Our customers build small robot cells that load short round parts into machines and fixtures. They need a pneumatic two-finger parallel gripper that bolts to the robot and comes with fingers for their commonest part.

1. Work: round, up to 2.8 kg, gripped by a spigot 15 mm in diameter. Both fingers move together and centre it. Total gripping force is at least 550 N at 6 bar.
2. Travel: 10 mm for each finger, in 0.07 s.
3. Supply: air only, 2.5 to 8 bar, from the customer's 5/2 valve through 4 mm hose.
4. Robot plate: four screws at 66 x 38 mm, either M6 from behind or M5 from the finger side, and two 5 mm dowels 66 mm apart.
5. Some cells hold the gripper by a broad side instead: two M6 screws 66 mm apart and two 5 mm dowels 50 mm apart, all 25 mm above the base. Air must then enter from the opposite side, through G1/8.
6. Customers' own top jaws must fit: two M6 screws 20 mm apart, with an 8 mm cross key and a 6 mm pin midway between them.
7. The customer may add two flush M8 proximity switches, range 1.5 mm, for "gripped" and "open". Both points must be adjustable. Closing on nothing must not read as "gripped".
8. Size: at most 110 mm along the travel when closed and 135 mm when open, 80 mm from robot plate to fingertips, and 55 mm thick, or 85 mm with air fittings.
9. Mass with fingers and fittings: at most 1.2 kg.
10. Use is indoors and dry, with no coolant spray. Regreasing must not need dismantling.
11. We expect 1,500 a year. This is a premium product: force and life come before price, but cost still counts.
12. We are a machining shop working from bar and plate. There is no money for moulds or dies, and we have no gear-cutting machine.

**Design reasoning**

**What the gripper has to hold**

550 N in total is 275 N a finger. At a poor friction of 0.1, two fingers hold 2 x 275 x 0.1 = 55 N, twice the 27.5 N weight of the work. Strength is checked at 8 bar. The worst case is one finger meeting the work first and taking the whole piston force.

**Design decisions**

1. **One piston across the travel, with a wedge.**
   - One cylinder per finger, lying along the travel, needs 275 / 0.6 = 458 mm², so a bore of about 26 mm once losses are added. Two such bores with three 2.5 mm walls take 59.5 mm. Side by side that breaks the 55 mm thickness. Stacked under the 35.5 mm of guide and fingers it gives 95 mm of height against 80.
   - Two pistons in line in one bore would fit, but need a link to stay centred, usually racks and a pinion, and we can't cut gears.
   - One central piston with a two-winged wedge hook drives both jaws and centres them by its shape.

2. **A 45 degree wedge.** The jaws travel as far as the piston, less the play of the wings. A 30 degree wedge would multiply the force but needs 17.3 mm of piston stroke for 10 mm of jaw travel. That adds 7.3 mm to the cylinder and 7.3 mm above the wedge, so 70 mm becomes 84.6 mm.

3. **A 45 mm bore.**
   - Closing pulls on the stem side: π/4 x (45² − 12²) x 0.6 = 886 N at 6 bar.
   - With friction of 0.1 on wedge and guide, the jaws receive (0.9 / 1.1) − 0.1 = 0.718 of it: 636 N, or 318 N a finger against the 275 N needed. The rest covers seal drag.
   - A 40 mm bore gives 686 x 0.718 = 493 N and fails.
   - In a body 50 mm thick the bore's walls are 2.5 mm, 2.2 mm behind the type plate's recess and 2.0 mm at the widened entry. Hoop stress there at 8 bar is 0.8 x 46 / (2 x 2.0) = 9 MPa.

4. **A cupped piston, guided by its stem.** A bronze bush guides the 12 mm stem and holds its seal. The piston is hollowed to pass 6 mm over the bush's head, which saves that height. Its rim stays 0.2 mm off the bore, so only the seal touches. The hub lands on the base cover when closed, and the cup's floor lands on the bush when open.
   - The bush's head is 6.7 mm high, for 10.3 mm of piston travel. At 7 mm the wings' play would leave each finger only 9.8 mm.
   - The wedge's head is 8.7 mm high and stops 0.5 mm under the top plate. At 9 mm only 0.2 mm would be left for all tolerances.
   - The piston seal's groove lies 0.3 mm below the middle of its disc. When open it ends 25.35 − 25.25 = 0.1 mm past the lower edge of the closing air's hole, against 0.4 mm from the middle. The seal touches the bore over about the middle 1 mm of its 2.7 mm width, so it stays (2.7 − 1) / 2 − 0.1 = 0.75 mm clear of the hole.

5. **Jaws in a plain T-slot.**
   - Two 10 mm guide rods with 3 mm of jaw around them, beside an 11.4 mm wedge slot, would reach 21.7 mm from the centre. The robot screws stand at 19 mm.
   - The T-slot is 27.4 mm wide and ends at 13.7 mm. Hardened, ground steel jaws slide directly on hard-anodised aluminium. When open, 39.65 mm of each jaw is still in the guide.

6. **Wings that carry the pull.** The wings are 3 mm thick and bear on the jaws' hooks along 11.3 mm of slope when closed and 6.6 mm when fully open. At 8 bar the pull is 1,182 N, so each side sees 591 x √2 = 836 N over about 37 mm² when fully open: 23 MPa, or 45 MPa if one jaw takes it all. Wedge and jaws are therefore case-hardened 16MnCr5.

7. **Separate top jaws and fingers.**
   - Each base jaw has the customers' key groove, pin and M6 threads. Our intermediate jaw uses the same interface, and a 7 mm finger sits on it.
   - The finger seats close on 15 mm work 0.5 mm a side before the piston lands, so the force goes into the work and not the stop.
   - A tongue on the left jaw runs under the right one and gives the work a floor.

8. **Switching by sliding cams.** Each base jaw carries a steel cam over its switch. A small screw moves it 2 mm either way from the jaw's end. As set, "gripped" reads from 0.25 to 4.25 mm of stroke, which is meant to leave out closing on nothing. "Open" reads from 8 mm.

9. **Air on both broad sides.** M5 ports are on one side and G1/8 ports opposite, joined by drillings beside the bore. Opening air enters through a notch below the seal's track. Closing air climbs a riser and enters above it. The unused pair is plugged.

**How each piece is made at 1,500 a year**

- Housing: 7075-T6, milled from bar on four sides, drilled in both ends, hard anodised. All drillings are straight and start from a face.
- Base cover: 6061-T6, milled on both sides, anodised.
- Piston (7075-T6) and stem bush (phosphor bronze): turned in two chuckings, with the surfaces that must run true cut in the first.
- Wedge hook: turned, milled upright and tilted, hardened, ground.
- Base jaws: milled, with the slanted slot finished to size because no grinding wheel reaches it, then hardened and ground outside.
- Cams: free-cutting steel, milled. Intermediate jaws and fingers: C45, milled on two sides.
- Top plate: 2 mm DC01, laser-cut.
- Cam springs: coiled from 0.4 mm spring wire.
- Bought: O-rings, screws, dowels, plugs, two foil plates, an M5 push-in elbow for closing and an M5 throttle for opening, both for 4 mm hose. No proximity switch, pressure switch or cable for one is supplied.

**Order of assembly and service**

1. Wash the housing, blow out the drillings and fit the plugs.
2. Press in the stem bush, with its seals, from the cylinder side.
3. Fit pin, cam, setting screw and spring to each base jaw. Slide the jaws in, leaving them 14.6 mm out.
4. Push the greased wedge hook straight down. Its wings drop onto the hooks and draw both jaws in.
5. Fit the piston from below with one M6 screw, which carries 1,182 / 20.1 = 59 MPa at 8 bar.
6. Fit the riser seal, base cover and top plate.
7. Fit the intermediate jaws, fingers and air fittings, then test for leaks, stroke and force.

Grease goes in through a plugged hole in the G1/8 side. I estimate an interval of 1.5 million cycles, still to be tested.

**Check against the brief**

1. Force: met by calculation without the check valve, 636 N less seal drag. 550 N allows 120 N on the piston for drag and the valve's pressure loss together. To be confirmed on test. Work of 2.8 kg on a 15 mm spigot: met at rest against slipping, with a factor of 2 at friction 0.1, which leaves 9.8 m/s² for the robot's moves. The fingers clamp only 3.85 mm of the spigot's length, so tilting of heavy work with the gripper held level is to be tested.
2. Travel: met at the drawn sizes, not shown with tolerances. The piston travels 10.3 mm and the wings' 0.15 mm of play takes about 0.2 mm, which leaves 10.3 − 0.2 = 10.1 mm a finger. Whether the 0.1 mm over covers the tolerances of housing, cover, piston and bush has to be worked out. 0.07 s: to be tested. When fully open, the piston's rim leaves only the top 27.75 − 27.3 = 0.45 mm of the closing air's hole free, so the start of closing needs watching in that test.
3. Air: met for pressure, with fittings for 10 bar against 8, and for 4 mm hose. The 550 N applies at 6 bar; at 2.5 bar the grip is about 265 N less seal drag. That holds at most 265 x 0.1 = 26.5 N, so 2.8 kg would fall: the manual therefore orders the customer to fit a pressure switch in the closing line that bars the robot from lifting it below 6 bar. Whether customers will fit one is still to be asked.
4. Robot plate: met, from either side, with screws at 66 x 38 mm and 5 mm dowels 66 mm apart.
5. Side mounting with G1/8: met, with M6 screws 66 mm and dowels 50 mm apart, 25 mm above the base, but the customer must take out the M5 fittings and G1/8 plugs and supply two M5 plugs, G1/8 fittings and a G1/8 check valve for the closing port. The side holes cross the base screw holes, so side screws and M5 screws from the finger side exclude each other.
6. Customers' top jaws: met, with M6 threads 20 mm apart and the 8 mm groove and 6 mm pin midway.
7. Switch points: adjustable, met. That closing on nothing stays off: missed, since the lobe's edge then stands only 0.25 mm from the switch's centre. The lobe covers 3.75 mm of the switch's face there, against 4 mm on work, so I expect a false "gripped". The seats for the work must stop the jaws earlier; how much is to be tested with real switches, and it costs opening. As set, "gripped" already reads 3.75 mm before the jaws reach 15 mm work and goes out only 0.25 mm past it, so it needs careful setting.
8. Size: met without the check valve. 100 mm closed and 120 mm open, plus up to 2 mm at each end with the cams set outward, against 110 and 135; 70 mm high against 80, 50 mm thick against 55, 73 mm over the throttle against 85. The valve may stand out 85 − 50 = 35 mm at most, which is still to be checked.
9. Mass: estimated at 1.03 kg without the check valve, which may add 0.17 kg at most; to be weighed with it.
10. Dry use: met, as no spray has to be kept out. Regreasing: only a plug comes out, but it isn't shown that the grease reaches wings, soles and stem. How far the grease spreads from one hole is to be tested. The guide has no wipers, so dust can enter.
11. Cost: not costed; pieces and bought parts have to be priced at 1,500 a year. Life: not shown. The buyer must name the cycles wanted, and wings, guide, bush and seals be run to that number.
12. Shop limits: met, with no moulds, dies or gears.

**Trade-offs and risks still open**

- The grip is lost when the air fails. A pilot-operated check valve with a manual vent must sit at the closing port in use; which valve fits and how the opening air reaches its pilot port have to be worked out, and its holding time and its toll on force and speed are to be tested.
- The force depends on grease. With oil alone, at friction 0.17, it falls to 886 x 0.539 = 478 N less seal drag, below the 550 N asked for. The manual must prescribe lithium grease with MoS2, and the force must be measured again at the end of its interval.
- If one jaw meets the work first, the bush carries a mean 1,182 / (12 x 8.6) = 11 MPa. The load sits above the bush, so its upper edge sees more. Wear there must be tested.
- The jaw walls beside the wing slot are 1.65 mm, with a 0.4 mm case on each face. Hardening needs care, and a trial batch before release.
- Only 0.8 mm of housing remains between the front screw counterbores and the T-slot, and 0.7 mm between the switch holes and the stepped ends. The strength of both walls has to be worked out.

**Open points**

The model below still lacks these, and both hold up release:

- check valve, so that no work falls when the air fails;
- the earlier stop on the work.

design.py (build123d, millimetres) builds the pieces and their assembly, and ends with product, the parts list, where each made piece names the folder of its shop programs. Its other words: bodies: what moves as one, the first standing still; joins: how the copies of a body hold; joints: a tree, each at 0 in the pose drawn; stops: copies that meet at the end of a range; loops: pins that close a linkage; order: each copy with the way it comes from, and how far; show: about six seconds of the product at work; along: threaded on before the wire is fixed; yearly: how many are made in a year; spec: the ratings, loads, sizes and flows of such a product; aside: pushed off its place meanwhile; drives: what moves each axis; tools: tool points with their payload. Part 1 of 2:

FILE: design.py
"""Pneumatic two-finger parallel gripper, size 100, with T-slot guide, wedge hook and top jaws.

The pieces are drawn in the gripper's axes: X along the jaw travel, Y across the thickness, Z from the base to the jaws.
"""
from collections import namedtuple
from math import cos, pi, radians, sin, tan

from build123d import *


# A set of equal drilled holes: places on their face, drill, depth, thread, thread depth, countersink.
Drilling = namedtuple("Drilling", "spots d depth thread tapped mouth", defaults=(0, 0, 0))
DRILL_POINT, REAM_STOCK = 140, 0.2
G18, G18_CORE, G18_PITCH = 9.728, 8.8, 0.907  # ISO 228 G1/8
PITCH = {2: 0.4, 3: 0.5, 4: 0.7, 5: 0.8, 6: 1, G18: G18_PITCH}


def pair(x, y):
    return [(-x, y), (x, y)]


def four(x, y):
    return [(-x, -y), (x, -y), (x, y), (-x, y)]


# Ratings
STROKE, STROKE_SECONDS = 10, 0.07
PISTON_STROKE = 10.3  # the play of the wedge's wings takes 0.2 of it from the jaws
BAR, BAR_MOST = 6, 8
GRIP_NEWTONS, WORK_KG, WORK_D = 550, 2.8, 15
GRIP_RESERVE = 0.5  # the work stops each jaw this far before the piston lands

# Housing
GUIDE_L, BASE_L, THICK, HEIGHT = 100, 80, 50, 54
OVERHANG_Z, BEVEL = 27.5, 9
CORNER_ANGLE, CORNER_BLEND, END_BLEND = 30, 3, 0.5
END_STEP_L, END_STEP_H = 1, 3
LEAD_IN, EDGE = 0.5, 0.3
SLOT_W, SLOT_Z, SLOT_H, NECK_W = 27.4, 34.5, 12.5, 15  # the T-slot cutter leaves its corners sharp
RELIEF_W, RELIEF_DEPTH, LIP_CHAMFER = 14, 0.3, 0.7  # the relief clears the wedge's head
COVER_L, COVER_T, COVER_PLAY = 54, 6, 0.2
BORE_D, ROOF_Z, STEM_D = 45, 28, 12
BUSH_SEAT_D = 15  # H7, in line with the bore
ENTRY_D, ENTRY_Z, ENTRY_LEAD_IN = 46, 11.2, 0.7  # the piston seal passes the air notch unsqueezed
NOTCH_D, NOTCH_X, NOTCH_H = 16, 18.5, 2  # lets the opening air in under the piston
MOUNT_X, MOUNT_Y, CROSS_Z = 33, 19, 25
PORT_X, PORT_Z = 24, 14
FEED_X, FEED_Z = -21, 26.5
RISER_X, RISER_Y, RISER_SEAT_D = -22.5, 15, 5.1  # way of the closing air
SENSOR_X = 44.2
LABEL_DEPTH = 0.3
NAME_PLATE, NAME_PLATE_Z = (44, 11.5), 37.3
TYPE_PLATE, TYPE_PLATE_Z = (25, 9.5), 27.3

BASE_FACE = Plane((0, 0, 0), x_dir=(1, 0, 0), z_dir=(0, 0, -1))
CHANNEL_FACE = BASE_FACE.offset(-COVER_T)
TOP_FACE = Plane.XY.offset(HEIGHT)
M5_FACE = Plane((0, THICK / 2, 0), x_dir=(-1, 0, 0), z_dir=(0, 1, 0))
G18_FACE = Plane.XZ.offset(THICK / 2)
END_FACES = {side: Plane((side * BASE_L / 2, 0, 0), x_dir=(0, side, 0), z_dir=(side, 0, 0)) for side in (-1, 1)}

# Four through holes: M6 screws from the base, or ISO 4762 M5 x 45 from the jaw side, which pass the thread's core
MOUNT_THREADS = Drilling(four(MOUNT_X, MOUNT_Y), 5.1, 16, 6, 12, 6.6)
MOUNT_CLEARANCES = Drilling(MOUNT_THREADS.spots, 5.5, HEIGHT - MOUNT_THREADS.tapped - 1)
MOUNT_COUNTERBORES = Drilling(MOUNT_THREADS.spots, 9, 18)
BASE_DOWELS = Drilling(pair(MOUNT_X, 0), 5, 7, mouth=5.8)  # 5 H7 for ISO 2338 dowels
COVER_THREADS = Drilling(four(16, 21), 3.3, 10, 4, 8, 4.4)
RISER = Drilling([(RISER_X, RISER_Y)], 2.5, FEED_Z - COVER_T + 1)
PLATE_THREADS = Drilling(four(7, 10.5), 2.5, 9, 3, 8, 3.4)
SENSOR_HOLES = Drilling(pair(SENSOR_X, 0), 8.2, HEIGHT - OVERHANG_Z + 1)  # for flush M8 proximity switches, range 1.5, set 0.5 under the cams
CROSS_HOLES = Drilling(pair(MOUNT_X, CROSS_Z), 6.6, 32, mouth=7)
FACE_DOWELS = Drilling(pair(25, CROSS_Z), 5, 7, mouth=5.6)  # 5 H7 for ISO 2338 dowels
M5_PORTS = Drilling(pair(PORT_X, PORT_Z), 4.2, 14, 5, 6, 5.4)  # ISO 261 M5 air ports
CROSS_COUNTERBORES = Drilling(pair(MOUNT_X, CROSS_Z), 11, 20, mouth=11.4)
G18_PORTS = Drilling(pair(PORT_X, PORT_Z), G18_CORE, 11.4, G18, 9.8, 10.2)
PORT_LINKS = Drilling(pair(26, 12.4), 3.5, 40)  # join each G1/8 port to the M5 port opposite
FEED_PLUG = Drilling([(FEED_X, FEED_Z)], 4.2, 10.5, 5, 7.7, 5.4)
FEED = Drilling([(FEED_X, FEED_Z)], 2.5, THICK / 2)
PURGE = Drilling([(0, 38)], 4.2, 12.5, 5, 7.7, 5.4)  # grease and purge hole into the guide
SENSOR_CLAMPS = Drilling(pair(44.5, 31), 4.5, 13)
CLAMP_THREADS = Drilling(SENSOR_CLAMPS.spots, 3.3, THICK / 2, 4, 23)  # for the M4 screw that comes with a switch
# For a switch bracket; the upper thread is whole for 1.5 diameters, then meets the cross hole.
BRACKET_THREADS = {side: Drilling([(side * 6.5, 14), (side * 6.5, 21.5)], 2.5, 7.5, 3, 6, 3.4) for side in (-1, 1)}

# Seals: bore and cord of nitrile O-rings
PISTON_SEAL, STEM_SEAL, COVER_SEAL = (40, 2.5), (12, 2), (43, 1.5)
SEAT_SEAL, RISER_SEAL, BUSH_SEAL = (7, 1), (3, 1), (15, 1)  # face seals under the stem, over the riser and on the bush's shoulder
FACE_SEAL_DEPTH, BUSH_SEAL_ROOM_D = 0.8, 17.6
RISER_SEAT = Drilling(RISER.spots, RISER_SEAT_D, FACE_SEAL_DEPTH)

# Base cover
COVER_SINK = 0.2  # it never stands above the mounting face
SPIGOT_D, SPIGOT_H = ENTRY_D - 0.12, 3.5
SPIGOT_GROOVE_D, SPIGOT_GROOVE_W, SPIGOT_SEAL_Z = 43.6, 2, 7.7
COVER_RECESS_D, HUB_ROOM_D, PISTON_Z = 37, 19, 3.5  # the piston's hub lands on the floor of its room
POCKET_W, POCKET_DEPTH, COVER_HOLE_D = 8.5, 2.5, 4.5

# Stem bush, from the face on which the piston lands. It is pressed in from the cylinder, so air and piston push it onto its shoulder.
# The bronze above the seal takes the wedge's side load when one jaw meets the work first: 11 MPa at 8 bar.
BUSH_HEAD_D, BUSH_HEAD_H, BUSH_L, BUSH_PRESS = 21, 6.7, 12.8, 0.04
BUSH_TAPER, BUSH_NOSE = 0.8, 0.25
BUSH_Z = ROOF_Z - BUSH_HEAD_H
STEM_GROOVE_D, STEM_GROOVE_W, STEM_SEAL_Z = 15.3, 2.6, 2.6

# Piston, from the underside of its hub. It is cupped round the bush, which guides it by the stem: only its seal touches the bore.
PISTON_D, HUB_D, HUB_H, DISC_Z, DISC_T = BORE_D - 0.4, 18, 3, 7, 6.5
PISTON_H = DISC_Z + DISC_T
CUP_D, CUP_BORE, CUP_FLOOR = 28, BUSH_HEAD_D + 1, BUSH_Z - PISTON_STROKE - PISTON_Z
PISTON_GROOVE_D, PISTON_GROOVE_W = 40.8, 3.2
PISTON_SEAL_Z = DISC_Z + DISC_T / 2 - 0.3  # keeps the seal clear of the closing air's hole when open
M6_CLEAR = 6.6
PISTON_HOLE = Drilling([(0, 0)], M6_CLEAR, CUP_FLOOR, mouth=14)  # for ISO 10642 M6
STEM_SEAT = Drilling([(0, 0)], STEM_D, 2.5, mouth=STEM_D + 2 * EDGE)
SEAT_SEAL_ROOM = Drilling([(0, 0)], 9.1, STEM_SEAT.depth + FACE_SEAL_DEPTH)

# Wedge hook, from the underside of its head; the slanted faces lie at these distances from the origin.
# Each wing bears on its jaw's hook over 11.3 mm of slope when closed, and over 6.6 mm when fully open.
WEDGE_ANGLE = 45
SLOPE = radians(WEDGE_ANGLE)
ROOT_FACE, HOOK_FACE, ROOF_FACE = 7.6, 11.6, 14.6
WEDGE_L, WEDGE_W, WEDGE_H, WEB_W, WING_LEAD_IN = 33, 11, 8.7, 5, 1
FLAT_RUN_OUT = 0.2  # the head's flats end this far down the stem
STEM_PLAY, STEM_TAPER, STEM_NOSE = 0.05, 1.2, 0.45  # pressing the bush in takes half of the play
STEM_L = SLOT_Z - PISTON_Z - CUP_FLOOR + STEM_SEAT.depth
STEM_THREAD = Drilling([(0, 0)], 5, 13, 6, 10.5, 6.6)
WING_GREASE = Drilling(pair(9.2, 6.5), 2, WEDGE_W + 1)  # each holds grease in the web and grooves both hook faces

# Base jaw, from the gripper's centre on the floor of the slot
JAW_PLAY, NECK_PLAY = 0.06, 0.3  # ground to suit the coated slot, 0.03 of play is left
WING_PLAY, WEDGE_GAP = 0.15, 0.2  # the wing's slot is milled to size; the play allows for hardening
MOUTH_X, MOUTH_Z = 2.4, 15.4  # a step under the top plate, through which the wing drops onto the hook
HEEL_X, HEEL_SLOT, HEEL_DEPTH = 17.7, (15.4, 4), 0.8  # a slot in the sole blunts the hooks' lower ends
JAW_START, JAW_END = 0.25, GUIDE_L / 2
JAW_H, SEAT_H, STEP_X = 19.2, 16.5, 17.5
JAW_CHAMFER = 0.8
NECK_R, JAW_LEAD_IN = 0.5, 1
SOLE_GREASE = Drilling([(x, y) for x in range(6, 37, 10) for y in (-10, 10)], 4, 0.5)  # grease pockets
KEY_X, KEY_W, KEY_DEPTH, JAW_PITCH = 34, 8, 3, 20
JAW_SPOTS = [(KEY_X - JAW_PITCH / 2, 0), (KEY_X + JAW_PITCH / 2, 0)]
JAW_THREADS = Drilling(JAW_SPOTS, 5, 9.8, 6, 8.2, 6.6)
# The cross groove locates a top jaw along the travel, and the pin in it across
CENTRING_PIN, PIN_SINK = (6, 8), 0.5
PIN_SEAT = Drilling([(KEY_X, 0)], CENTRING_PIN[0], CENTRING_PIN[1] + PIN_SINK - KEY_DEPTH, mouth=6.6)  # N7 for an ISO 2338 m6 pin
PIN_VENT = Drilling(PIN_SEAT.spots, 3, 10)
DOVETAIL_W, DOVETAIL_H, DOVETAIL_ANGLE, DOVETAIL_X = 14, 4.8, 60, 32.1
SPRING_ROOM_W, SPRING_ROOM_X, SPRING_ROOM_R, SETTER_Z = 8, 25, 2.1, 2.8
SETTER_FACE = Plane.YZ.offset(SPRING_ROOM_X)
SETTER_THREAD = Drilling([(0, SETTER_Z)], 1.6, 9.4, 2, 8.3)

# Switching cams, in the base jaw's coordinates. The head of a setting screw is captive in each and moves it 2 mm either way, by a
# 1.5 mm key from the jaw's end, with the top jaws on; a spring takes up the head's play. Only the lobe, which hides the head, comes
# within a switch's range. As drawn, the closing cam reports "gripped" from 0.25 to 4.25 mm of stroke, and may do so when the jaws shut on
# nothing, and the opening cam "open" from 8 mm. Between them they put a switch point anywhere in the stroke.
CAM_W, CAM_GAP, CAM_GROOVE_W = 13.4, 0.1, 2.2
CAM_X, CAM_NOSE, CAM_RELIEF_Z, CAM_END_WALL, LOBE_L, SWITCH_LEAD = 32, 4.5, 2.1, 1.2, 4, 2
WINDOW_L, WINDOW_W, WINDOW_Z, SETTER_TIP_X = 2.2, 6.2, 0.85, 21
SPRING_D, SPRING_WIRE, SPRING_COILS, SPRING_FREE = 3, 0.4, 8, 10
SPRING_L = CAM_X - SPRING_ROOM_X
GRIPPED_EDGE, OPEN_EDGE = SENSOR_X - GRIP_RESERVE / 2, SENSOR_X - STROKE + SWITCH_LEAD
CLOSING_RELIEFS = [(CAM_X, GRIPPED_EDGE - LOBE_L), (GRIPPED_EDGE, JAW_END - CAM_END_WALL)]
OPENING_RELIEFS = [(OPEN_EDGE, JAW_END - CAM_END_WALL)]

# Top plate
PLATE_L, PLATE_W, PLATE_T, PLATE_R = 25, 31, 2, 1
PLATE_HOLES = Drilling(PLATE_THREADS.spots, 3.4, PLATE_T + 1, mouth=6)  # for DIN 7991 M3

# Intermediate jaws, from the gripper's centre on the base jaw's seat
TOP_W, TOP_START, TOP_END = 24, 0.2, 49.8
FOOT_W, FOOT_H, FOOT_X = 14.4, 6, 18
BAR_H, BOSS_H, BOSS_X = 12, 15, 17
TENON_H, TENON_PLAY = KEY_DEPTH - 0.2, 0.02
PIN_SLOT_W = CENTRING_PIN[0] + TENON_PLAY  # the tenon straddles the centring pin
TONGUE_L, TONGUE_T, TONGUE_R, REBATE_X, LAP_GAP = 9, 4, 3, 12, 0.3
BACKING_D = WORK_D + 0.1  # the fingers alone centre the work; this seat only keeps it from tilting
FINGER_DOWEL = (3, 8)
JAW_DOWELS = Drilling([(KEY_X, -8), (KEY_X, 8)], FINGER_DOWEL[0], 3.5, mouth=3.6)  # N7: the ISO 2338 m6 dowels are pressed in

# Finger, from the gripper's centre on the intermediate jaw
FINGER_T, FINGER_CHAMFER, FINGER_R, FINGER_STEP_X, FINGER_GAP = 7, 1, 2, 17.8, 0.15
FINGER_COUNTERBORES = Drilling(JAW_SPOTS, 10.4, 5.5)  # for DIN 7984 M6
# One dowel locates the finger in a round hole. The other only clocks it, in a slot that takes up the scatter of their distance
LOCATING_SPOT, CLOCKING_SPOT = JAW_DOWELS.spots
LOCATING_HOLE = JAW_DOWELS._replace(spots=[LOCATING_SPOT], depth=FINGER_DOWEL[1] - JAW_DOWELS.depth + 0.2)  # F7: the finger slips on
CLOCKING_SLOT_L, CLOCKING_SLOT_W = 4, FINGER_DOWEL[0] + 0.03  # for an ISO 2338 m6 dowel

# Screws: thread, length, then head diameter and height where there is one, and the key
COVER_SCREW, PISTON_SCREW = (4, 10, 7.6, 2.2, 2.5), (6, 12, 13.44, 4)
PLATE_SCREW, FINGER_SCREW = (3, 8, 6, 2), (6, 20, 10, 4, 4)
CLOSING_SCREW, OPENING_SCREW = (2, 20, 3.8, 2, 1.5), (2, 12, 3.8, 2, 1.5)
CLOSING_WINDOW_X, OPENING_WINDOW_X = SETTER_TIP_X + CLOSING_SCREW[1], SETTER_TIP_X + OPENING_SCREW[1]
PORT_PLUG, SMALL_PLUG, PLUG_SINK = (G18, 8, 5), (5, 6, 2.8), 0.4  # the DIN 906 plug's taper is drawn parallel
LABEL_T = 0.2

# Air fittings, from the port's face; outlines are (radius, z) about the thread or (x, radius) about the hose
FITTING_THREAD_L, FITTING_KEY, FITTING_BORE_R, FITTING_SEAL_D, HOSE_R = 4, 8, 1.2, 7.8, 2
ELBOW_AXIS_Z, ELBOW_SWING, ELBOW_SEAL_T, ELBOW_HEX_Z = 11.3, 20, 0.6, (1.5, 7)
ELBOW_KNEE_R, ELBOW_COLLAR_R, ELBOW_COLLAR_Z, ELBOW_RIB_W = 3.2, 3.8, 8.4, 1
ELBOW_ARM = [(0, 0), (0, 2.8), (5, 2.8), (5, 3.8), (5.4, 4.2), (12.3, 4.2), (12.3, 0)]
ELBOW_RIB = [(-2, 0), (5.5, 0), (5.5, 3.7), (-0.5, 3.5), (-2, 2.7)]
ELBOW_SOCKET = [(-1.5, 0), (-1.5, 1.4), (5.5, 1.4), (5.5, HOSE_R), (9, HOSE_R), (9, 3.4), (11, 3.4),
                (11, 3.7), (11.6, 3.7), (11.6, 3.3), (13, 3.3), (13, 0)]
ELBOW_SLEEVE = [(11, 2.7), (11, 3.7), (11.6, 3.7), (11.6, 3.3), (12.3, 3.3), (12.3, 4.2), (12.9, 4.2), (12.9, 2.7)]
ELBOW_RELEASE = [(10.2, HOSE_R), (10.2, 3.2), (11, 3.2), (11, 2.7), (14.2, 2.7), (14.2, 4.4), (15.6, 4.4), (16, 4), (16, HOSE_R)]
THROTTLE_AXIS_Z, THROTTLE_SWING, THROTTLE_SEAL_T, THROTTLE_HEX_Z = 8.7, 3, 3.4, (14, 17.6)
THROTTLE_NEEDLE_Z, THROTTLE_SLOT = 20.5, (3.2, 0.6, 0.8)
THROTTLE_TOP = [(0, 17), (3.6, 17), (3.6, 18.6), (2.7, 18.6), (2.7, 22.6), (2.3, 23), (1.9, 23), (1.9, THROTTLE_NEEDLE_Z), (0, THROTTLE_NEEDLE_Z)]
BANJO_R, BANJO_FLATS = 6.7, 10.4
BANJO_ROOM_R, BANJO_ROOM_H, BANJO_HOLE_R = 3.8, 4, 1
BANJO_ARM = [(3, 0), (3, 3.9), (6, 3.9), (7, 4.7), (16.5, 4.7), (16.5, 0)]
BANJO_SOCKET = [(0, 0), (0, FITTING_BORE_R), (6, FITTING_BORE_R), (6, HOSE_R), (11, HOSE_R), (11, 3.4), (13, 3.4),
                (13, 2.7), (17, 2.7), (17, 0)]
THROTTLE_RELEASE = [(12.2, HOSE_R), (12.2, 3.2), (13, 3.2), (13, 2.7), (17, 2.7), (17, 4.7), (18, 4.7), (18, HOSE_R)]

UP = (Align.CENTER, Align.CENTER, Align.MIN)
DOWN = (Align.CENTER, Align.CENTER, Align.MAX)
FROM_X = (Align.MIN, Align.CENTER, Align.MIN)


def drill(face, holes, flat=False):
    """Cuts a Drilling into the part that is being built."""
    r = holes.d / 2
    with Locations(face), Locations(*holes.spots):
        Cylinder(r, holes.depth, align=DOWN, mode=Mode.SUBTRACT)
        if not flat:
            with Locations((0, 0, -holes.depth)):
                Cone(0, r, r / tan(radians(DRILL_POINT / 2)), align=DOWN, mode=Mode.SUBTRACT)
        if holes.thread:
            Cylinder(holes.thread / 2, holes.tapped, align=DOWN, mode=Mode.SUBTRACT)
        if holes.mouth:
            Cone(r - EDGE, holes.mouth / 2, holes.mouth / 2 - r + EDGE, align=DOWN, mode=Mode.SUBTRACT)


def pilot(holes):
    """The drilling that goes before a reamer."""
    return holes._replace(d=holes.d - REAM_STOCK, depth=holes.depth + 1, mouth=0)


def ream(face, holes):
    drill(face, pilot(holes))
    drill(face, holes, flat=True)


def block(x0, x1, width, z0, z1, mode=Mode.ADD):
    """Adds or cuts a block that is centred across Y."""
    with Locations((x0, 0, z0)):
        Box(x1 - x0, width, z1 - z0, align=FROM_X, mode=mode)


def mirrored(half):
    """A whole outline from its right half."""
    return half + [(-a, b) for a, b in reversed(half)]


def section(plane, corners):
    with BuildSketch(plane) as sketch:
        with BuildLine():
            Polyline(*corners, close=True)
        make_face()
    return sketch.sketch


def hexagon(z, across_flats, rotation=0):
    with BuildSketch(Plane.XY.offset(z)) as sketch:
        RegularPolygon(across_flats / 2, 6, major_radius=False, rotation=rotation)
    return sketch.sketch


def hexalobe(z, across_lobes):
    """An ISO 10664 socket."""
    with BuildSketch(Plane.XY.offset(z)) as sketch:
        Circle(across_lobes / 2)
        with PolarLocations(0.56 * across_lobes, 6, start_angle=30):
            Circle(0.2 * across_lobes, mode=Mode.SUBTRACT)
    return sketch.sketch


def slant(near, far, width, y=0, side=1):
    """Cuts a band that runs along the wedge's slope, between two distances from the origin."""
    with Locations(Rot(0, side * WEDGE_ANGLE, 0)), Locations((0, y, near)):
        Box(2 * WEDGE_L, width, far - near, align=UP, mode=Mode.SUBTRACT)


def guide_outline():
    cut = (GUIDE_L - BASE_L) / 2 * tan(radians(CORNER_ANGLE))
    return mirrored([(BASE_L / 2, -THICK / 2), (GUIDE_L / 2, cut - THICK / 2), (GUIDE_L / 2, THICK / 2 - cut), (BASE_L / 2, THICK / 2)])


def guide_radii():
    return [CORNER_BLEND if abs(x) < GUIDE_L / 2 else END_BLEND for x, _ in guide_outline()]


def make_housing():
    with BuildPart() as housing:
        # Cylinder section with the cover channel
        Box(BASE_L, THICK, OVERHANG_Z, align=UP)
        Box(COVER_L + COVER_PLAY, THICK, COVER_T, align=UP, mode=Mode.SUBTRACT)
        chamfer(housing.edges().group_by(Axis.Z)[0], EDGE)

        # Guide section, stepped under its ends, with cut-back corners and bevels
        block(END_STEP_L - GUIDE_L / 2, GUIDE_L / 2 - END_STEP_L, THICK, OVERHANG_Z, HEIGHT)
        block(-GUIDE_L / 2, GUIDE_L / 2, THICK, OVERHANG_Z + END_STEP_H, HEIGHT)
        with BuildSketch() as plan:
            Polygon(*guide_outline(), align=None)
            for corner, radius in zip(guide_outline(), guide_radii()):
                fillet(plan.vertices().sort_by_distance(corner)[0], radius)
        extrude(amount=HEIGHT, mode=Mode.INTERSECT)
        gable = mirrored([(THICK / 2 + 1, 0), (THICK / 2 + 1, HEIGHT - BEVEL - 1), (THICK / 2 - BEVEL - 1, HEIGHT + 1)])
        extrude(section(Plane.YZ, gable), GUIDE_L, both=True, mode=Mode.INTERSECT)

        # T-slot
        slot = mirrored([(RELIEF_W / 2, SLOT_Z - RELIEF_DEPTH), (RELIEF_W / 2, SLOT_Z), (SLOT_W / 2, SLOT_Z), (SLOT_W / 2, SLOT_Z + SLOT_H),
                         (NECK_W / 2 + LIP_CHAMFER, SLOT_Z + SLOT_H), (NECK_W / 2, SLOT_Z + SLOT_H + LIP_CHAMFER),
                         (NECK_W / 2, HEIGHT - EDGE), (NECK_W / 2 + EDGE, HEIGHT)])
        extrude(section(Plane.YZ, slot), GUIDE_L, both=True, mode=Mode.SUBTRACT)

        # Cylinder and seat of the stem bush
        bore, seat, room, room_z = BORE_D / 2, BUSH_SEAT_D / 2, BUSH_SEAL_ROOM_D / 2, ROOF_Z + FACE_SEAL_DEPTH
        entry, ramp = ENTRY_D / 2, tan(radians(CORNER_ANGLE))
        cylinder = [(0, COVER_T), (entry + ENTRY_LEAD_IN * ramp, COVER_T), (entry, COVER_T + ENTRY_LEAD_IN), (entry, ENTRY_Z),
                    (bore, ENTRY_Z + (entry - bore) / ramp), (bore, ROOF_Z), (room, ROOF_Z), (room, room_z),
                    (seat + EDGE, room_z), (seat, room_z + EDGE), (seat, SLOT_Z), (0, SLOT_Z)]
        revolve(section(Plane.XZ, cylinder), Axis.Z, mode=Mode.SUBTRACT)
        with Locations((NOTCH_X, 0, ENTRY_Z - NOTCH_H)):
            Cylinder(NOTCH_D / 2, NOTCH_H, align=UP, mode=Mode.SUBTRACT)

        # Holes, face by face
        drill(BASE_FACE, MOUNT_THREADS)
        ream(BASE_FACE, BASE_DOWELS)
        drill(CHANNEL_FACE, COVER_THREADS)
        drill(CHANNEL_FACE, RISER)
        drill(CHANNEL_FACE, RISER_SEAT, flat=True)
        drill(TOP_FACE, MOUNT_COUNTERBORES, flat=True)
        drill(TOP_FACE, MOUNT_CLEARANCES)
        drill(TOP_FACE, PLATE_THREADS)
        drill(TOP_FACE, SENSOR_HOLES)
        drill(M5_FACE, CROSS_HOLES)
        drill(M5_FACE, M5_PORTS)
        ream(M5_FACE, FACE_DOWELS)
        for holes in (CROSS_COUNTERBORES, G18_PORTS, SENSOR_CLAMPS):
            drill(G18_FACE, holes, flat=True)
        for holes in (PORT_LINKS, FEED_PLUG, FEED, PURGE, CLAMP_THREADS):
            drill(G18_FACE, holes)
        for side, face in END_FACES.items():
            drill(face, BRACKET_THREADS[side])

        # Seats of the two plates
        for face, size, z in ((M5_FACE, NAME_PLATE, NAME_PLATE_Z), (G18_FACE, TYPE_PLATE, TYPE_PLATE_Z)):
            with BuildSketch(face), Locations((0, z)):
                SlotOverall(*size)
            extrude(amount=-LABEL_DEPTH, mode=Mode.SUBTRACT)
    return housing.part


def make_base_cover():
    with BuildPart() as cover:
        block(-COVER_L / 2, COVER_L / 2, THICK, COVER_SINK, COVER_T)
        chamfer(cover.edges().filter_by(Axis.Y).group_by(Axis.Z)[-1], LEAD_IN)
        rim, root, top = SPIGOT_D / 2, SPIGOT_GROOVE_D / 2, COVER_T + SPIGOT_H
        low, high = SPIGOT_SEAL_Z - SPIGOT_GROOVE_W / 2, SPIGOT_SEAL_Z + SPIGOT_GROOVE_W / 2
        spigot = [(COVER_RECESS_D / 2, COVER_T), (rim, COVER_T), (rim, low), (root, low), (root, high), (rim, high),
                  (rim, top - EDGE), (rim - EDGE, top), (COVER_RECESS_D / 2, top)]
        revolve(section(Plane.XZ, spigot), Axis.Z)
        with BuildSketch():
            for x, y in COVER_THREADS.spots:
                SlotCenterPoint((x, 2 * y), (x, y), POCKET_W)
        extrude(amount=POCKET_DEPTH, mode=Mode.SUBTRACT)
        chamfer(cover.edges().group_by(Axis.Z)[0], EDGE)
        with Locations((0, 0, PISTON_Z)):
            Cylinder(HUB_ROOM_D / 2, COVER_T, align=UP, mode=Mode.SUBTRACT)
        with Locations(*COVER_THREADS.spots):
            Hole(COVER_HOLE_D / 2)
    return cover.part


def make_stem_bush():
    head, seat, bore, root = BUSH_HEAD_D / 2, (BUSH_SEAT_D + BUSH_PRESS) / 2, STEM_D / 2, STEM_GROOVE_D / 2
    low, high = STEM_SEAL_Z - STEM_GROOVE_W / 2, STEM_SEAL_Z + STEM_GROOVE_W / 2
    outline = [(bore + EDGE, 0), (head - EDGE, 0), (head, EDGE), (head, BUSH_HEAD_H), (seat, BUSH_HEAD_H), (seat, BUSH_L - BUSH_TAPER),
               (seat - BUSH_NOSE, BUSH_L), (bore + EDGE, BUSH_L), (bore, BUSH_L - EDGE), (bore, high), (root, high), (root, low), (bore, low), (bore, EDGE)]
    with BuildPart() as bush:
        revolve(section(Plane.XZ, outline), Axis.Z)
    return bush.part


def make_piston():
    rim, hub, cup, root = PISTON_D / 2, HUB_D / 2, CUP_D / 2, PISTON_GROOVE_D / 2
    low, high = PISTON_SEAL_Z - PISTON_GROOVE_W / 2, PISTON_SEAL_Z + PISTON_GROOVE_W / 2
    outline = [(0, 0), (hub - EDGE, 0), (hub, EDGE), (hub, HUB_H), (cup, HUB_H), (cup, DISC_Z), (rim - LEAD_IN, DISC_Z), (rim, DISC_Z + LEAD_IN),
               (rim, low), (root, low), (root, high), (rim, high), (rim, PISTON_H - LEAD_IN), (rim - LEAD_IN, PISTON_H),
               (CUP_BORE / 2 + EDGE, PISTON_H), (CUP_BORE / 2, PISTON_H - EDGE), (CUP_BORE / 2, CUP_FLOOR), (0, CUP_FLOOR)]
    with BuildPart() as piston:
        revolve(section(Plane.XZ, outline), Axis.Z)
        drill(BASE_FACE, PISTON_HOLE)
        drill(Plane.XY.offset(CUP_FLOOR), STEM_SEAT, flat=True)
        drill(Plane.XY.offset(CUP_FLOOR), SEAT_SEAL_ROOM, flat=True)
    return piston.part


def wedge_outline():
    """The wedge's head from above, with the lead-ins at its corners."""
    end, half = WEDGE_L / 2, WEDGE_W / 2
    return mirrored([(end - WING_LEAD_IN, -half), (end, WING_LEAD_IN - half), (end, half - WING_LEAD_IN), (end - WING_LEAD_IN, half)])


def make_wedge_hook():
    stem = (STEM_D - STEM_PLAY) / 2
    with BuildPart() as wedge:
        Box(WEDGE_L, WEDGE_W, WEDGE_H, align=UP)
        chamfer(wedge.edges().filter_by(Axis.Y).group_by(Axis.Z)[0], WING_LEAD_IN)
        extrude(section(Plane.XY, wedge_outline()), WEDGE_H, mode=Mode.INTERSECT)
        drill(Plane.XZ.offset(WEDGE_W / 2), WING_GREASE)
        for side in (-1, 1):
            slant(ROOF_FACE, WEDGE_L, 2 * WEDGE_W, side=side)
            for flank in (-1, 1):
                slant(ROOT_FACE, HOOK_FACE, WEDGE_W, flank * (WEB_W + WEDGE_W) / 2, side)
        revolve(section(Plane.XZ, [(0, -STEM_L), (stem - STEM_NOSE, -STEM_L), (stem, STEM_TAPER - STEM_L), (stem, 0), (0, 0)]), Axis.Z)
        with Locations((0, -WEDGE_W), (0, WEDGE_W)):
            Box(STEM_D, WEDGE_W, FLAT_RUN_OUT, align=DOWN, mode=Mode.SUBTRACT)
        drill(BASE_FACE.offset(STEM_L), STEM_THREAD)
    return wedge.part


def dovetail_half(z):
    """Half the width of the cam's dovetail at a height above the slot's floor."""
    return DOVETAIL_W / 2 - (DOVETAIL_H - z) / tan(radians(DOVETAIL_ANGLE))


def nosed(start, half, nose):
    """An outline from start to the jaw's end, with its two inner corners cut off."""
    return [(start, nose - half), (start + nose, -half), (JAW_END, -half), (JAW_END, half), (start + nose, half), (start, half - nose)]


def jaw_outline(stock=0):
    """The base jaw from above, with the lead-ins at its inner end."""
    half = (SLOT_W - JAW_PLAY) / 2 + stock
    return nosed(JAW_START, half, JAW_LEAD_IN)


def make_base_jaw():
    half, neck, low, high = (SLOT_W - JAW_PLAY) / 2, (NECK_W - NECK_PLAY) / 2, JAW_PLAY / 2, SLOT_H - JAW_PLAY / 2
    tee = mirrored([(half - JAW_CHAMFER, low), (half, low + JAW_CHAMFER), (half, high - JAW_CHAMFER), (half - JAW_CHAMFER, high), (neck, high), (neck, JAW_H)])
    with BuildPart() as jaw:
        extrude(section(Plane.YZ, tee), JAW_END)
        fillet(jaw.edges().filter_by(Axis.X).group_by(Axis.Z)[-2].sort_by(Axis.Y)[1:3], NECK_R)
        extrude(section(Plane.XY, jaw_outline()), JAW_H, mode=Mode.INTERSECT)

        # Seat and cross groove for the top jaw
        block(STEP_X, JAW_END, NECK_W, SEAT_H, JAW_H, Mode.SUBTRACT)
        block(KEY_X - KEY_W / 2, KEY_X + KEY_W / 2, NECK_W, SEAT_H - KEY_DEPTH, SEAT_H, Mode.SUBTRACT)
        seat_edges = jaw.edges().filter_by(Axis.Y).filter_by_position(Axis.Z, SEAT_H - EDGE, SEAT_H + EDGE)
        chamfer(seat_edges.filter_by_position(Axis.X, KEY_X - KEY_W, KEY_X + KEY_W), EDGE)
        drill(Plane.XY.offset(SEAT_H), JAW_THREADS)
        drill(Plane.XY.offset(SEAT_H - KEY_DEPTH), PIN_SEAT, flat=True)
        drill(Plane.XY.offset(SEAT_H - KEY_DEPTH), PIN_VENT)

        # Slanted T-slot for the wedge's wing
        slant(-1, ROOT_FACE + WEDGE_GAP, STEM_D + 2 * WEDGE_GAP)
        slant(0, HOOK_FACE, WEB_W + 2 * WEDGE_GAP)
        slant(HOOK_FACE - WING_PLAY / 2, ROOF_FACE + WING_PLAY / 2, WEDGE_W + 2 * WEDGE_GAP)
        block(0, MOUTH_X, NECK_W, MOUTH_Z, JAW_H, Mode.SUBTRACT)
        with BuildSketch(), Locations((HEEL_X, 0)):
            SlotOverall(*HEEL_SLOT, rotation=90)
        extrude(amount=HEEL_DEPTH, mode=Mode.SUBTRACT)
        drill(BASE_FACE, SOLE_GREASE, flat=True)

        # Dovetail for the cam, and the room for its spring
        flank = [(dovetail_half(0), 0), (DOVETAIL_W / 2, DOVETAIL_H)]
        extrude(section(Plane.YZ.offset(DOVETAIL_X), mirrored(flank)), JAW_END, mode=Mode.SUBTRACT)
        with Locations((DOVETAIL_X, 0, 0)):
            Cone(dovetail_half(0), DOVETAIL_W / 2, DOVETAIL_H, align=UP, mode=Mode.SUBTRACT)
        with BuildSketch(), Locations((SPRING_ROOM_X, 0)):
            RectangleRounded(JAW_END, SPRING_ROOM_W, SPRING_ROOM_R, align=FROM_X[:2])
        extrude(amount=DOVETAIL_H, mode=Mode.SUBTRACT)
        drill(SETTER_FACE, SETTER_THREAD)
    return jaw.part


def cam_outline():
    return nosed(CAM_X, CAM_W / 2, CAM_NOSE)


def switching_cam(window_x, reliefs):
    flank = [(dovetail_half(z), z) for z in (CAM_GAP, DOVETAIL_H - CAM_GAP)]
    with BuildPart() as cam:
        extrude(section(Plane.YZ, mirrored(flank)), JAW_END)
        extrude(section(Plane.XY, cam_outline()), DOVETAIL_H, mode=Mode.INTERSECT)
        # Groove for the setting screw and its key, and the window that holds its head
        with BuildSketch(Plane.YZ):
            SlotCenterPoint((0, DOVETAIL_H), (0, SETTER_Z), CAM_GROOVE_W)
        extrude(amount=JAW_END, mode=Mode.SUBTRACT)
        with BuildSketch(Plane.XY.offset(WINDOW_Z)), Locations((window_x + WINDOW_L / 2, 0)):
            SlotOverall(WINDOW_W, WINDOW_L, rotation=90)
        extrude(amount=DOVETAIL_H, mode=Mode.SUBTRACT)
        for relief in reliefs:
            block(*relief, DOVETAIL_W, 0, CAM_RELIEF_Z, Mode.SUBTRACT)
    return cam.part


def make_closing_cam():
    return switching_cam(CLOSING_WINDOW_X, CLOSING_RELIEFS)


def make_opening_cam():
    return switching_cam(OPENING_WINDOW_X, OPENING_RELIEFS)


def make_cam_spring():
    with BuildPart() as spring:
        Cylinder(SPRING_D / 2, SPRING_L, align=UP)
        Hole(SPRING_D / 2 - SPRING_WIRE)
    return spring.part


def make_top_plate():
    with BuildPart() as plate:
        with BuildSketch():
            RectangleRounded(PLATE_L, PLATE_W, PLATE_R)
        extrude(amount=PLATE_T)
        chamfer(plate.edges().group_by(Axis.Z)[-1], EDGE)
        drill(Plane.XY.offset(PLATE_T), PLATE_HOLES)
    return plate.part


def intermediate_jaw():
    """What both intermediate jaws share."""
    with BuildPart() as jaw:
        half = (KEY_W - TENON_PLAY) / 2
        block(KEY_X - half, KEY_X + half, FOOT_W, -TENON_H, 0)
        block(KEY_X - half, KEY_X + half, PIN_SLOT_W, -TENON_H, 0, Mode.SUBTRACT)
        chamfer(jaw.edges().group_by(Axis.Z)[0], EDGE)
        block(FOOT_X, TOP_END, FOOT_W, 0, FOOT_H)
        block(TOP_START, TOP_END, TOP_W, FOOT_H, BAR_H)
        block(TOP_START, BOSS_X, TOP_W, BAR_H, BOSS_H)
        with Locations((-GRIP_RESERVE, 0, FOOT_H + TONGUE_T)):
            Cylinder(BACKING_D / 2, BOSS_H, align=UP, mode=Mode.SUBTRACT)
        with Locations(*JAW_SPOTS):
            Hole(M6_CLEAR / 2)
        ream(Plane.XY.offset(BAR_H), JAW_DOWELS)
    return jaw.part


def make_tongued_jaw():
    with BuildPart() as jaw:
        add(intermediate_jaw())
        block(-TONGUE_L, TOP_START, TOP_W, FOOT_H, FOOT_H + TONGUE_T)
        fillet(jaw.edges().filter_by(Axis.Y).group_by(Axis.X)[0].sort_by(Axis.Z)[-1], TONGUE_R)
    return jaw.part


def make_rebated_jaw():
    with BuildPart() as jaw:
        add(intermediate_jaw())
        block(0, REBATE_X, TOP_W, FOOT_H, FOOT_H + TONGUE_T + LAP_GAP, Mode.SUBTRACT)
    return jaw.part


def make_finger():
    with BuildPart() as finger:
        block(TOP_START, TOP_END, TOP_W, 0, FINGER_T)
        fillet(finger.edges().filter_by(Axis.Z).group_by(Axis.X)[-1], FINGER_R)
        chamfer(finger.edges().group_by(Axis.Z)[-1].sort_by(Axis.X)[1:], FINGER_CHAMFER)
        block(0, FINGER_STEP_X, TOP_W, 0, BOSS_H - BAR_H + FINGER_GAP, Mode.SUBTRACT)
        with Locations((-GRIP_RESERVE, 0)):
            Hole(WORK_D / 2)
        drill(Plane.XY.offset(FINGER_T), FINGER_COUNTERBORES, flat=True)
        with Locations(*JAW_SPOTS):
            Hole(M6_CLEAR / 2)
        ream(BASE_FACE, LOCATING_HOLE)
        with BuildSketch(BASE_FACE), Locations(CLOCKING_SPOT):
            SlotOverall(CLOCKING_SLOT_L, CLOCKING_SLOT_W, rotation=90)
        extrude(amount=-LOCATING_HOLE.depth, mode=Mode.SUBTRACT)
        chamfer(finger.edges(Select.LAST).group_by(Axis.Z)[0], EDGE)
    return finger.part


# Bought parts

def shank(d, length):
    return [(0, -length), (0.4 * d, -length), (d / 2, 0.1 * d - length)]


def make_cap_screw(d, length, head_d, head_h, key):
    head = [(d / 2, 0), (head_d / 2, 0), (head_d / 2, 0.9 * head_h), (0.45 * head_d, head_h), (0, head_h)]
    with BuildPart() as screw:
        revolve(section(Plane.XZ, shank(d, length) + head), Axis.Z)
        extrude(hexagon(head_h, key), -0.55 * head_h, mode=Mode.SUBTRACT)
    return screw.part


def make_button_screw(d, length, head_d, head_h, key):
    rim, crown = (head_d / 2, 0.15 * head_h), (0.21 * head_d, head_h)
    with BuildPart() as screw:
        with BuildSketch(Plane.XZ):
            with BuildLine():
                Polyline(crown, (0, head_h), *shank(d, length), (d / 2, 0), (head_d / 2, 0), rim)
                RadiusArc(crown, rim, 0.6 * head_d)
            make_face()
        revolve(axis=Axis.Z)
        extrude(hexagon(head_h, key), -0.6 * head_h, mode=Mode.SUBTRACT)
    return screw.part


def make_countersunk_screw(d, length, head_d, key):
    with BuildPart() as screw:
        revolve(section(Plane.XZ, shank(d, length) + [(d / 2, (d - head_d) / 2), (head_d / 2, 0), (0, 0)]), Axis.Z)
        extrude(hexagon(0, key), -0.4 * d, mode=Mode.SUBTRACT)
    return screw.part


def make_set_screw(d, length, key, socket=hexagon):
    with BuildPart() as screw:
        revolve(section(Plane.XZ, shank(d, length) + [(d / 2, 0), (0, 0)]), Axis.Z)
        extrude(socket(0, key), -min(0.6 * length, 0.5 * d), mode=Mode.SUBTRACT)
    return screw.part


def make_dowel(d, length):
    with BuildPart() as dowel:
        Cylinder(d / 2, length, align=UP)
        chamfer(dowel.edges().filter_by(GeomType.CIRCLE), 0.1 * d)
    return dowel.part


def make_o_ring(bore, cord):
    with BuildPart() as ring:
        Torus((bore + cord) / 2, cord / 2)
    return ring.part


def make_label(length, width):
    with BuildPart() as label:
        with BuildSketch():
            SlotOverall(length - EDGE, width - EDGE)
        extrude(amount=LABEL_T)
    return label.part


def fitting_hexagon(z0, z1):
    """Adds a fitting's spanner hexagon, with turned corners."""
    r = FITTING_SEAL_D / 2
    extrude(hexagon(z0, FITTING_KEY), z1 - z0)
    revolve(section(Plane.XZ, [(0, z0), (r, z0), (r + 1, z0 + LEAD_IN), (r + 1, z1 - LEAD_IN), (r, z1), (0, z1)]), Axis.Z, mode=Mode.INTERSECT)


def hose_end(z, outline, mode=Mode.ADD):
    """Revolves an outline about a fitting's hose axis."""
    revolve(section(Plane.XY.offset(z), outline), Axis((0, 0, z), (1, 0, 0)), mode=mode)


def make_sealing_ring(thickness):
    with BuildPart() as ring:
        Cylinder(FITTING_SEAL_D / 2, thickness, align=UP)
        Hole(M5_PORTS.thread / 2)
    return ring.part


def make_hose_ring(z, outline):
    with BuildPart() as ring:
        hose_end(z, outline)
    return ring.part


def make_elbow_stud():
    with BuildPart() as stud:
        fitting_hexagon(*ELBOW_HEX_Z)
        with Locations((0, 0, ELBOW_SEAL_T)):
            Cylinder(ELBOW_COLLAR_R, ELBOW_HEX_Z[0], align=UP)
            Cylinder(M5_PORTS.thread / 2, FITTING_THREAD_L + ELBOW_SEAL_T, align=DOWN)
        Hole(FITTING_BORE_R)
    return stud.part


def make_elbow_body():
    foot, crown, flank = ELBOW_HEX_Z[1], (0, ELBOW_AXIS_Z + ELBOW_KNEE_R), (ELBOW_KNEE_R, ELBOW_AXIS_Z)
    with BuildPart() as body:
        with BuildSketch(Plane.XZ):
            with BuildLine():
                Polyline(crown, (0, foot), (ELBOW_COLLAR_R, foot), (ELBOW_COLLAR_R, ELBOW_COLLAR_Z), (ELBOW_KNEE_R, ELBOW_COLLAR_Z), flank)
                RadiusArc(crown, flank, ELBOW_KNEE_R)
            make_face()
        revolve(axis=Axis.Z)
        hose_end(ELBOW_AXIS_Z, ELBOW_ARM)
        extrude(section(Plane.XZ.shift_origin((0, 0, ELBOW_AXIS_Z)), ELBOW_RIB), ELBOW_RIB_W / 2, both=True)
        hose_end(ELBOW_AXIS_Z, ELBOW_SOCKET, Mode.SUBTRACT)
        Cylinder(FITTING_BORE_R, ELBOW_AXIS_Z, align=UP, mode=Mode.SUBTRACT)
    return body.part


def make_throttle_bolt():
    with BuildPart() as bolt:
        fitting_hexagon(*THROTTLE_HEX_Z)
        revolve(section(Plane.XZ, THROTTLE_TOP), Axis.Z)
        with Locations((0, 0, THROTTLE_NEEDLE_Z)):
            Box(*THROTTLE_SLOT, align=DOWN, mode=Mode.SUBTRACT)
        with Locations((0, 0, -FITTING_THREAD_L)):
            Cylinder(M5_PORTS.thread / 2, FITTING_THREAD_L + THROTTLE_HEX_Z[0], align=UP)
            Cylinder(FITTING_BORE_R, FITTING_THREAD_L + THROTTLE_AXIS_Z + BANJO_ROOM_H / 2, align=UP, mode=Mode.SUBTRACT)
        with Locations((0, 0, THROTTLE_AXIS_Z)):
            Cylinder(BANJO_HOLE_R, FITTING_KEY, rotation=(0, 90, 0), mode=Mode.SUBTRACT)
    return bolt.part


def make_throttle_banjo():
    with BuildPart() as banjo:
        with Locations((0, 0, THROTTLE_AXIS_Z)):
            Sphere(BANJO_R)
            Box(BANJO_FLATS, BANJO_FLATS, 2 * (THROTTLE_AXIS_Z - THROTTLE_SEAL_T), mode=Mode.INTERSECT)
        hose_end(THROTTLE_AXIS_Z, BANJO_ARM)
        Hole(M5_PORTS.thread / 2)
        with Locations((0, 0, THROTTLE_AXIS_Z)):
            Cylinder(BANJO_ROOM_R, BANJO_ROOM_H, mode=Mode.SUBTRACT)
        hose_end(THROTTLE_AXIS_Z, BANJO_SOCKET, Mode.SUBTRACT)
    return banjo.part


LYING = Plane((0, 0, THICK / 2), x_dir=(0, 1, 0), z_dir=(1, 0, 0)).location
TOP_JAW_Z = SLOT_Z + SEAT_H
FINGER_Z = TOP_JAW_Z + BAR_H


def at(x, y, z):
    """A point of the gripper in the product's frame."""
    return [z, x, y + THICK / 2]


def on(face, spot, lift=0):
    """The place of a part that stands on a face of the housing."""
    return LYING * face.location * Pos(*spot, lift)

if __name__ == "__main__":
    base_jaw, spring, finger = make_base_jaw(), make_cam_spring(), make_finger()
    cover_screw = make_button_screw(*COVER_SCREW)
    plate_screw = make_countersunk_screw(*PLATE_SCREW)
    finger_screw = make_cap_screw(*FINGER_SCREW)
    centring_pin, finger_dowel = make_dowel(*CENTRING_PIN), make_dowel(*FINGER_DOWEL)
    port_plug = make_set_screw(*PORT_PLUG)
    small_plug = make_set_screw(*SMALL_PLUG, hexalobe)
    left, right = sides = [LYING * Rot(0, 0, 180), LYING]
    throttle = on(M5_FACE, M5_PORTS.spots[0]) * Rot(0, 0, 180 + THROTTLE_SWING)
    elbow = on(M5_FACE, M5_PORTS.spots[1])
    swivel = elbow * Rot(0, 0, 180 - ELBOW_SWING)
    finger_screw_z = FINGER_Z + FINGER_T - FINGER_COUNTERBORES.depth
    piston_screw_z = PISTON_Z + (PISTON_HOLE.mouth - PISTON_SCREW[2]) / 2

    assembly = Compound(children=[
        LYING * make_housing(),  # Housing-1
        LYING * make_base_cover(),  # Base cover-1
        LYING * Pos(0, 0, SPIGOT_SEAL_Z) * make_o_ring(*COVER_SEAL),  # Cover seal-1
        *[on(BASE_FACE, spot, -POCKET_DEPTH) * cover_screw for spot in COVER_THREADS.spots],  # Cover screw
        LYING * Pos(0, 0, PISTON_Z) * make_piston(),  # Piston-1
        LYING * Pos(0, 0, PISTON_Z + PISTON_SEAL_Z) * make_o_ring(*PISTON_SEAL),  # Piston seal-1
        on(BASE_FACE, (0, 0), -piston_screw_z) * make_countersunk_screw(*PISTON_SCREW),  # Piston screw-1
        LYING * Pos(0, 0, SLOT_Z - STEM_L - FACE_SEAL_DEPTH / 2) * make_o_ring(*SEAT_SEAL),  # Seat seal-1
        LYING * Pos(0, 0, BUSH_Z) * make_stem_bush(),  # Stem bush-1
        LYING * Pos(0, 0, ROOF_Z + FACE_SEAL_DEPTH / 2) * make_o_ring(*BUSH_SEAL),  # Bush seal-1
        LYING * Pos(0, 0, BUSH_Z + STEM_SEAL_Z) * make_o_ring(*STEM_SEAL),  # Stem seal-1
        LYING * Pos(0, 0, SLOT_Z) * make_wedge_hook(),  # Wedge hook-1
        *[side * Pos(0, 0, SLOT_Z) * base_jaw for side in sides],  # Base jaw
        left * Pos(0, 0, SLOT_Z) * make_closing_cam(),  # Closing cam-1
        right * Pos(0, 0, SLOT_Z) * make_opening_cam(),  # Opening cam-1
        *[side * Pos(SPRING_ROOM_X, 0, SLOT_Z + SETTER_Z) * Rot(0, 90, 0) * spring for side in sides],  # Cam spring
        left * Pos(CLOSING_WINDOW_X, 0, SLOT_Z + SETTER_Z) * Rot(0, 90, 0) * make_cap_screw(*CLOSING_SCREW),  # Setting screw-1
        right * Pos(OPENING_WINDOW_X, 0, SLOT_Z + SETTER_Z) * Rot(0, 90, 0) * make_cap_screw(*OPENING_SCREW),  # Short setting screw-1
        *[side * Pos(KEY_X, 0, TOP_JAW_Z - KEY_DEPTH - PIN_SEAT.depth) * centring_pin for side in sides],  # Centring pin
        LYING * Pos(0, 0, HEIGHT) * make_top_plate(),  # Top plate-1
        *[on(TOP_FACE, spot, PLATE_T) * plate_screw for spot in PLATE_THREADS.spots],  # Plate screw
        left * Pos(0, 0, TOP_JAW_Z) * make_tongued_jaw(),  # Tongued jaw-1
        right * Pos(0, 0, TOP_JAW_Z) * make_rebated_jaw(),  # Rebated jaw-1
        *[side * Pos(*spot, FINGER_Z - JAW_DOWELS.depth) * finger_dowel for side in sides for spot in JAW_DOWELS.spots],  # Finger dowel
        *[side * Pos(0, 0, FINGER_Z) * finger for side in sides],  # Finger
        *[side * Pos(*spot, finger_screw_z) * finger_screw for side in sides for spot in JAW_SPOTS],  # Finger screw
        *[on(G18_FACE, spot, -PLUG_SINK) * port_plug for spot in G18_PORTS.spots],  # Port plug
        *[on(G18_FACE, spot, -PLUG_SINK) * small_plug for spot in FEED_PLUG.spots + PURGE.spots],  # Small plug
        on(CHANNEL_FACE, RISER.spots[0], -FACE_SEAL_DEPTH / 2) * make_o_ring(*RISER_SEAL),  # Riser seal-1
        elbow * Rot(0, 0, 30) * make_elbow_stud(),  # Elbow stud-1
        elbow * make_sealing_ring(ELBOW_SEAL_T),  # Elbow sealing ring-1
        swivel * make_elbow_body(),  # Elbow body-1
        swivel * make_hose_ring(ELBOW_AXIS_Z, ELBOW_SLEEVE),  # Elbow sleeve-1
        swivel * make_hose_ring(ELBOW_AXIS_Z, ELBOW_RELEASE),  # Elbow release ring-1
        throttle * Rot(0, 0, 25) * make_throttle_bolt(),  # Throttle bolt-1
        throttle * make_sealing_ring(THROTTLE_SEAL_T),  # Throttle sealing ring-1
        throttle * make_throttle_banjo(),  # Throttle banjo-1
        throttle * make_hose_ring(THROTTLE_AXIS_Z, THROTTLE_RELEASE),  # Throttle release ring-1
        on(M5_FACE, (0, NAME_PLATE_Z), -LABEL_DEPTH) * make_label(*NAME_PLATE),  # Name plate-1
        on(G18_FACE, (0, TYPE_PLATE_Z), -LABEL_DEPTH) * make_label(*TYPE_PLATE),  # Type plate-1
    ])


def copies(name, count):
    return [f"{name}-{n + 1}" for n in range(count)]


def male(d, end, start=0):
    return [{"male": True, "d": d, "pitch": PITCH[d], "from": [0, 0, -start], "to": [0, 0, -end]}]


def base_jaw_parts(n):
    return [CAMS[n], SETTERS[n]] + [f"{name}-{n}" for name in ("Base jaw", "Cam spring", "Centring pin")]


def two_of(name, n):
    return [f"{name}-{2 * n - 1}", f"{name}-{2 * n}"]


def jaw_body(n):
    return base_jaw_parts(n) + [TOP_JAWS[n], f"Finger-{n}"] + two_of("Finger dowel", n) + two_of("Finger screw", n)


def jaw_steps(n, side):
    """A base jaw gets its pin and its cam, and slides into the housing."""
    outward = [0, side, 0]
    return [
        {"group": f"cam {n}", "steps": [
            {"put": [CAMS[n]]},
            {"put": [SETTERS[n]], "from": JAW_SIDE, "travel": 10},
            {"put": [f"Cam spring-{n}"], "from": [0, -side, 0], "travel": 15}]},
        {"group": f"jaw {n}", "steps": [
            {"put": [f"Base jaw-{n}"]},
            {"put": [f"Centring pin-{n}"], "from": JAW_SIDE, "travel": 15},
            {"put": [f"@cam {n}"], "from": outward, "travel": 35}]},
        {"put": [f"@jaw {n}"], "from": outward, "travel": 55}]


def top_jaw_steps(n):
    """An intermediate jaw gets its dowels, and goes onto its base jaw."""
    return [
        {"group": f"top jaw {n}", "steps": [{"put": [TOP_JAWS[n]]}, {"put": two_of("Finger dowel", n), "from": JAW_SIDE, "travel": 10}]},
        {"put": [f"@top jaw {n}"], "from": JAW_SIDE, "travel": 25}]


JAW_SIDE, BASE_SIDE, ABOVE, BELOW = [1, 0, 0], [-1, 0, 0], [0, 0, 1], [0, 0, -1]
CAMS = {1: "Closing cam-1", 2: "Opening cam-1"}
SETTERS = {1: "Setting screw-1", 2: "Short setting screw-1"}
TOP_JAWS = {1: "Tongued jaw-1", 2: "Rebated jaw-1"}
ELBOW = "push-in elbow fitting M5 for 4 mm hose, 10 bar"
THROTTLE = "banjo throttle fitting M5 for 4 mm hose, 10 bar"
ELBOW_PARTS = ["Elbow stud-1", "Elbow sealing ring-1", "Elbow body-1", "Elbow sleeve-1", "Elbow release ring-1"]
THROTTLE_PARTS = ["Throttle bolt-1", "Throttle sealing ring-1", "Throttle banjo-1", "Throttle release ring-1"]
PULL_PER_BAR = pi / 4 * (BORE_D ** 2 - STEM_D ** 2) / 10
GRIP_Z = (TOP_JAW_Z + BOSS_H + FINGER_Z + FINGER_T) / 2
WING_X = ((HOOK_FACE + ROOF_FACE) / 2 - WEDGE_H / 2 * cos(SLOPE)) / sin(SLOPE)

product = {
    "name": "Pneumatic two-finger parallel gripper, size 100",
    "yearly": 1500,
    "pieces": {
        "Housing": {"folder": "housing", "material": "aluminium 7075-T6", "finish": "#8c7a60 anodised aluminium"},
        "Base cover": {"folder": "base_cover", "material": "aluminium 6061-T6", "finish": "#45434f anodised aluminium"},
        "Stem bush": {"folder": "stem_bush", "material": "phosphor bronze", "finish": "bronze"},
        "Piston": {"folder": "piston", "material": "aluminium 7075-T6", "finish": "anodised aluminium"},
        "Wedge hook": {"folder": "wedge_hook", "material": "case-hardening steel 16MnCr5", "finish": "steel"},
        "Base jaw": {"folder": "base_jaw", "material": "case-hardening steel 16MnCr5", "finish": "blackened steel"},
        "Closing cam": {"folder": "closing_cam", "material": "free-cutting steel 11SMnPb30", "finish": "blackened steel"},
        "Opening cam": {"folder": "opening_cam", "material": "free-cutting steel 11SMnPb30", "finish": "blackened steel"},
        "Cam spring": {"folder": "cam_spring", "material": "spring steel", "finish": "steel"},
        "Top plate": {"folder": "top_plate", "material": "steel DC01", "finish": "blackened steel"},
        "Tongued jaw": {"folder": "tongued_jaw", "material": "steel C45", "finish": "steel"},
        "Rebated jaw": {"folder": "rebated_jaw", "material": "steel C45", "finish": "steel"},
        "Finger": {"folder": "finger", "material": "steel C45", "finish": "steel"},
        "Piston seal": {"bought": "ORING 40x2.5", "material": "rubber NBR"},
        "Stem seal": {"bought": "ORING 12x2", "material": "rubber NBR"},
        "Bush seal": {"bought": "ORING 15x1", "material": "rubber NBR"},
        "Cover seal": {"bought": "ORING 43x1.5", "material": "rubber NBR"},
        "Seat seal": {"bought": "ORING 7x1", "material": "rubber NBR"},
        "Riser seal": {"bought": "ORING 3x1", "material": "rubber NBR"},
        "Cover screw": {"bought": "ISO7380 M4x10", "finish": "zinc steel"},
        "Piston screw": {"bought": "ISO10642 M6x12"},
        "Setting screw": {"bought": "ISO4762 M2x20", "finish": "blackened steel"},
        "Short setting screw": {"bought": "ISO4762 M2x12", "finish": "blackened steel"},
        "Centring pin": {"bought": "ISO2338 6x8", "finish": "steel"},
        "Finger dowel": {"bought": "ISO2338 3x8", "finish": "steel"},
        "Small plug": {"bought": "hexalobular set screw M5x6, T10, with thread sealant", "material": "steel", "finish": "zinc steel", "grams": 0.6,
                       "threads": male(*SMALL_PLUG[:2])},
        "Plate screw": {"bought": "countersunk socket screw DIN 7991 M3x8", "material": "steel", "finish": "zinc steel", "grams": 0.5, "threads": male(*PLATE_SCREW[:2], start=1.5)},
        "Finger screw": {"bought": "low-head socket screw DIN 7984 M6x20", "material": "steel", "finish": "blackened steel", "grams": 6, "threads": male(*FINGER_SCREW[:2])},
        "Port plug": {"bought": "taper pipe plug DIN 906 R1/8 with thread sealant", "material": "steel", "finish": "zinc steel", "grams": 3.4,
                      "threads": male(*PORT_PLUG[:2])},
        "Elbow stud": {"bought": ELBOW, "material": "brass", "finish": "nickel", "grams": 3, "threads": male(M5_PORTS.thread, FITTING_THREAD_L)},
        "Elbow sealing ring": {"bought": ELBOW, "material": "PA6", "finish": "black plastic", "grams": 0.02},
        "Elbow body": {"bought": ELBOW, "material": "PBT-GF30", "finish": "black plastic", "grams": 0.8},
        "Elbow sleeve": {"bought": ELBOW, "material": "brass", "finish": "nickel", "grams": 0.3},
        "Elbow release ring": {"bought": ELBOW, "material": "acetal (POM)", "finish": "#2f7fe0 plastic", "grams": 0.2},
        "Throttle bolt": {"bought": THROTTLE, "material": "brass", "finish": "nickel", "grams": 5, "threads": male(M5_PORTS.thread, FITTING_THREAD_L)},
        "Throttle sealing ring": {"bought": THROTTLE, "material": "PA6", "finish": "black plastic", "grams": 0.1},
        "Throttle banjo": {"bought": THROTTLE, "material": "brass", "finish": "nickel", "grams": 10},
        "Throttle release ring": {"bought": THROTTLE, "material": "acetal (POM)", "finish": "dark grey plastic", "grams": 0.2},
        "Name plate": {"bought": "self-adhesive foil plate 44 x 11, blank", "material": "PET", "finish": "#1f5fb8 plastic", "grams": 0.1},
        "Type plate": {"bought": "self-adhesive foil plate 25 x 9, blank", "material": "PET", "finish": "#1f5fb8 plastic", "grams": 0.1},
    },
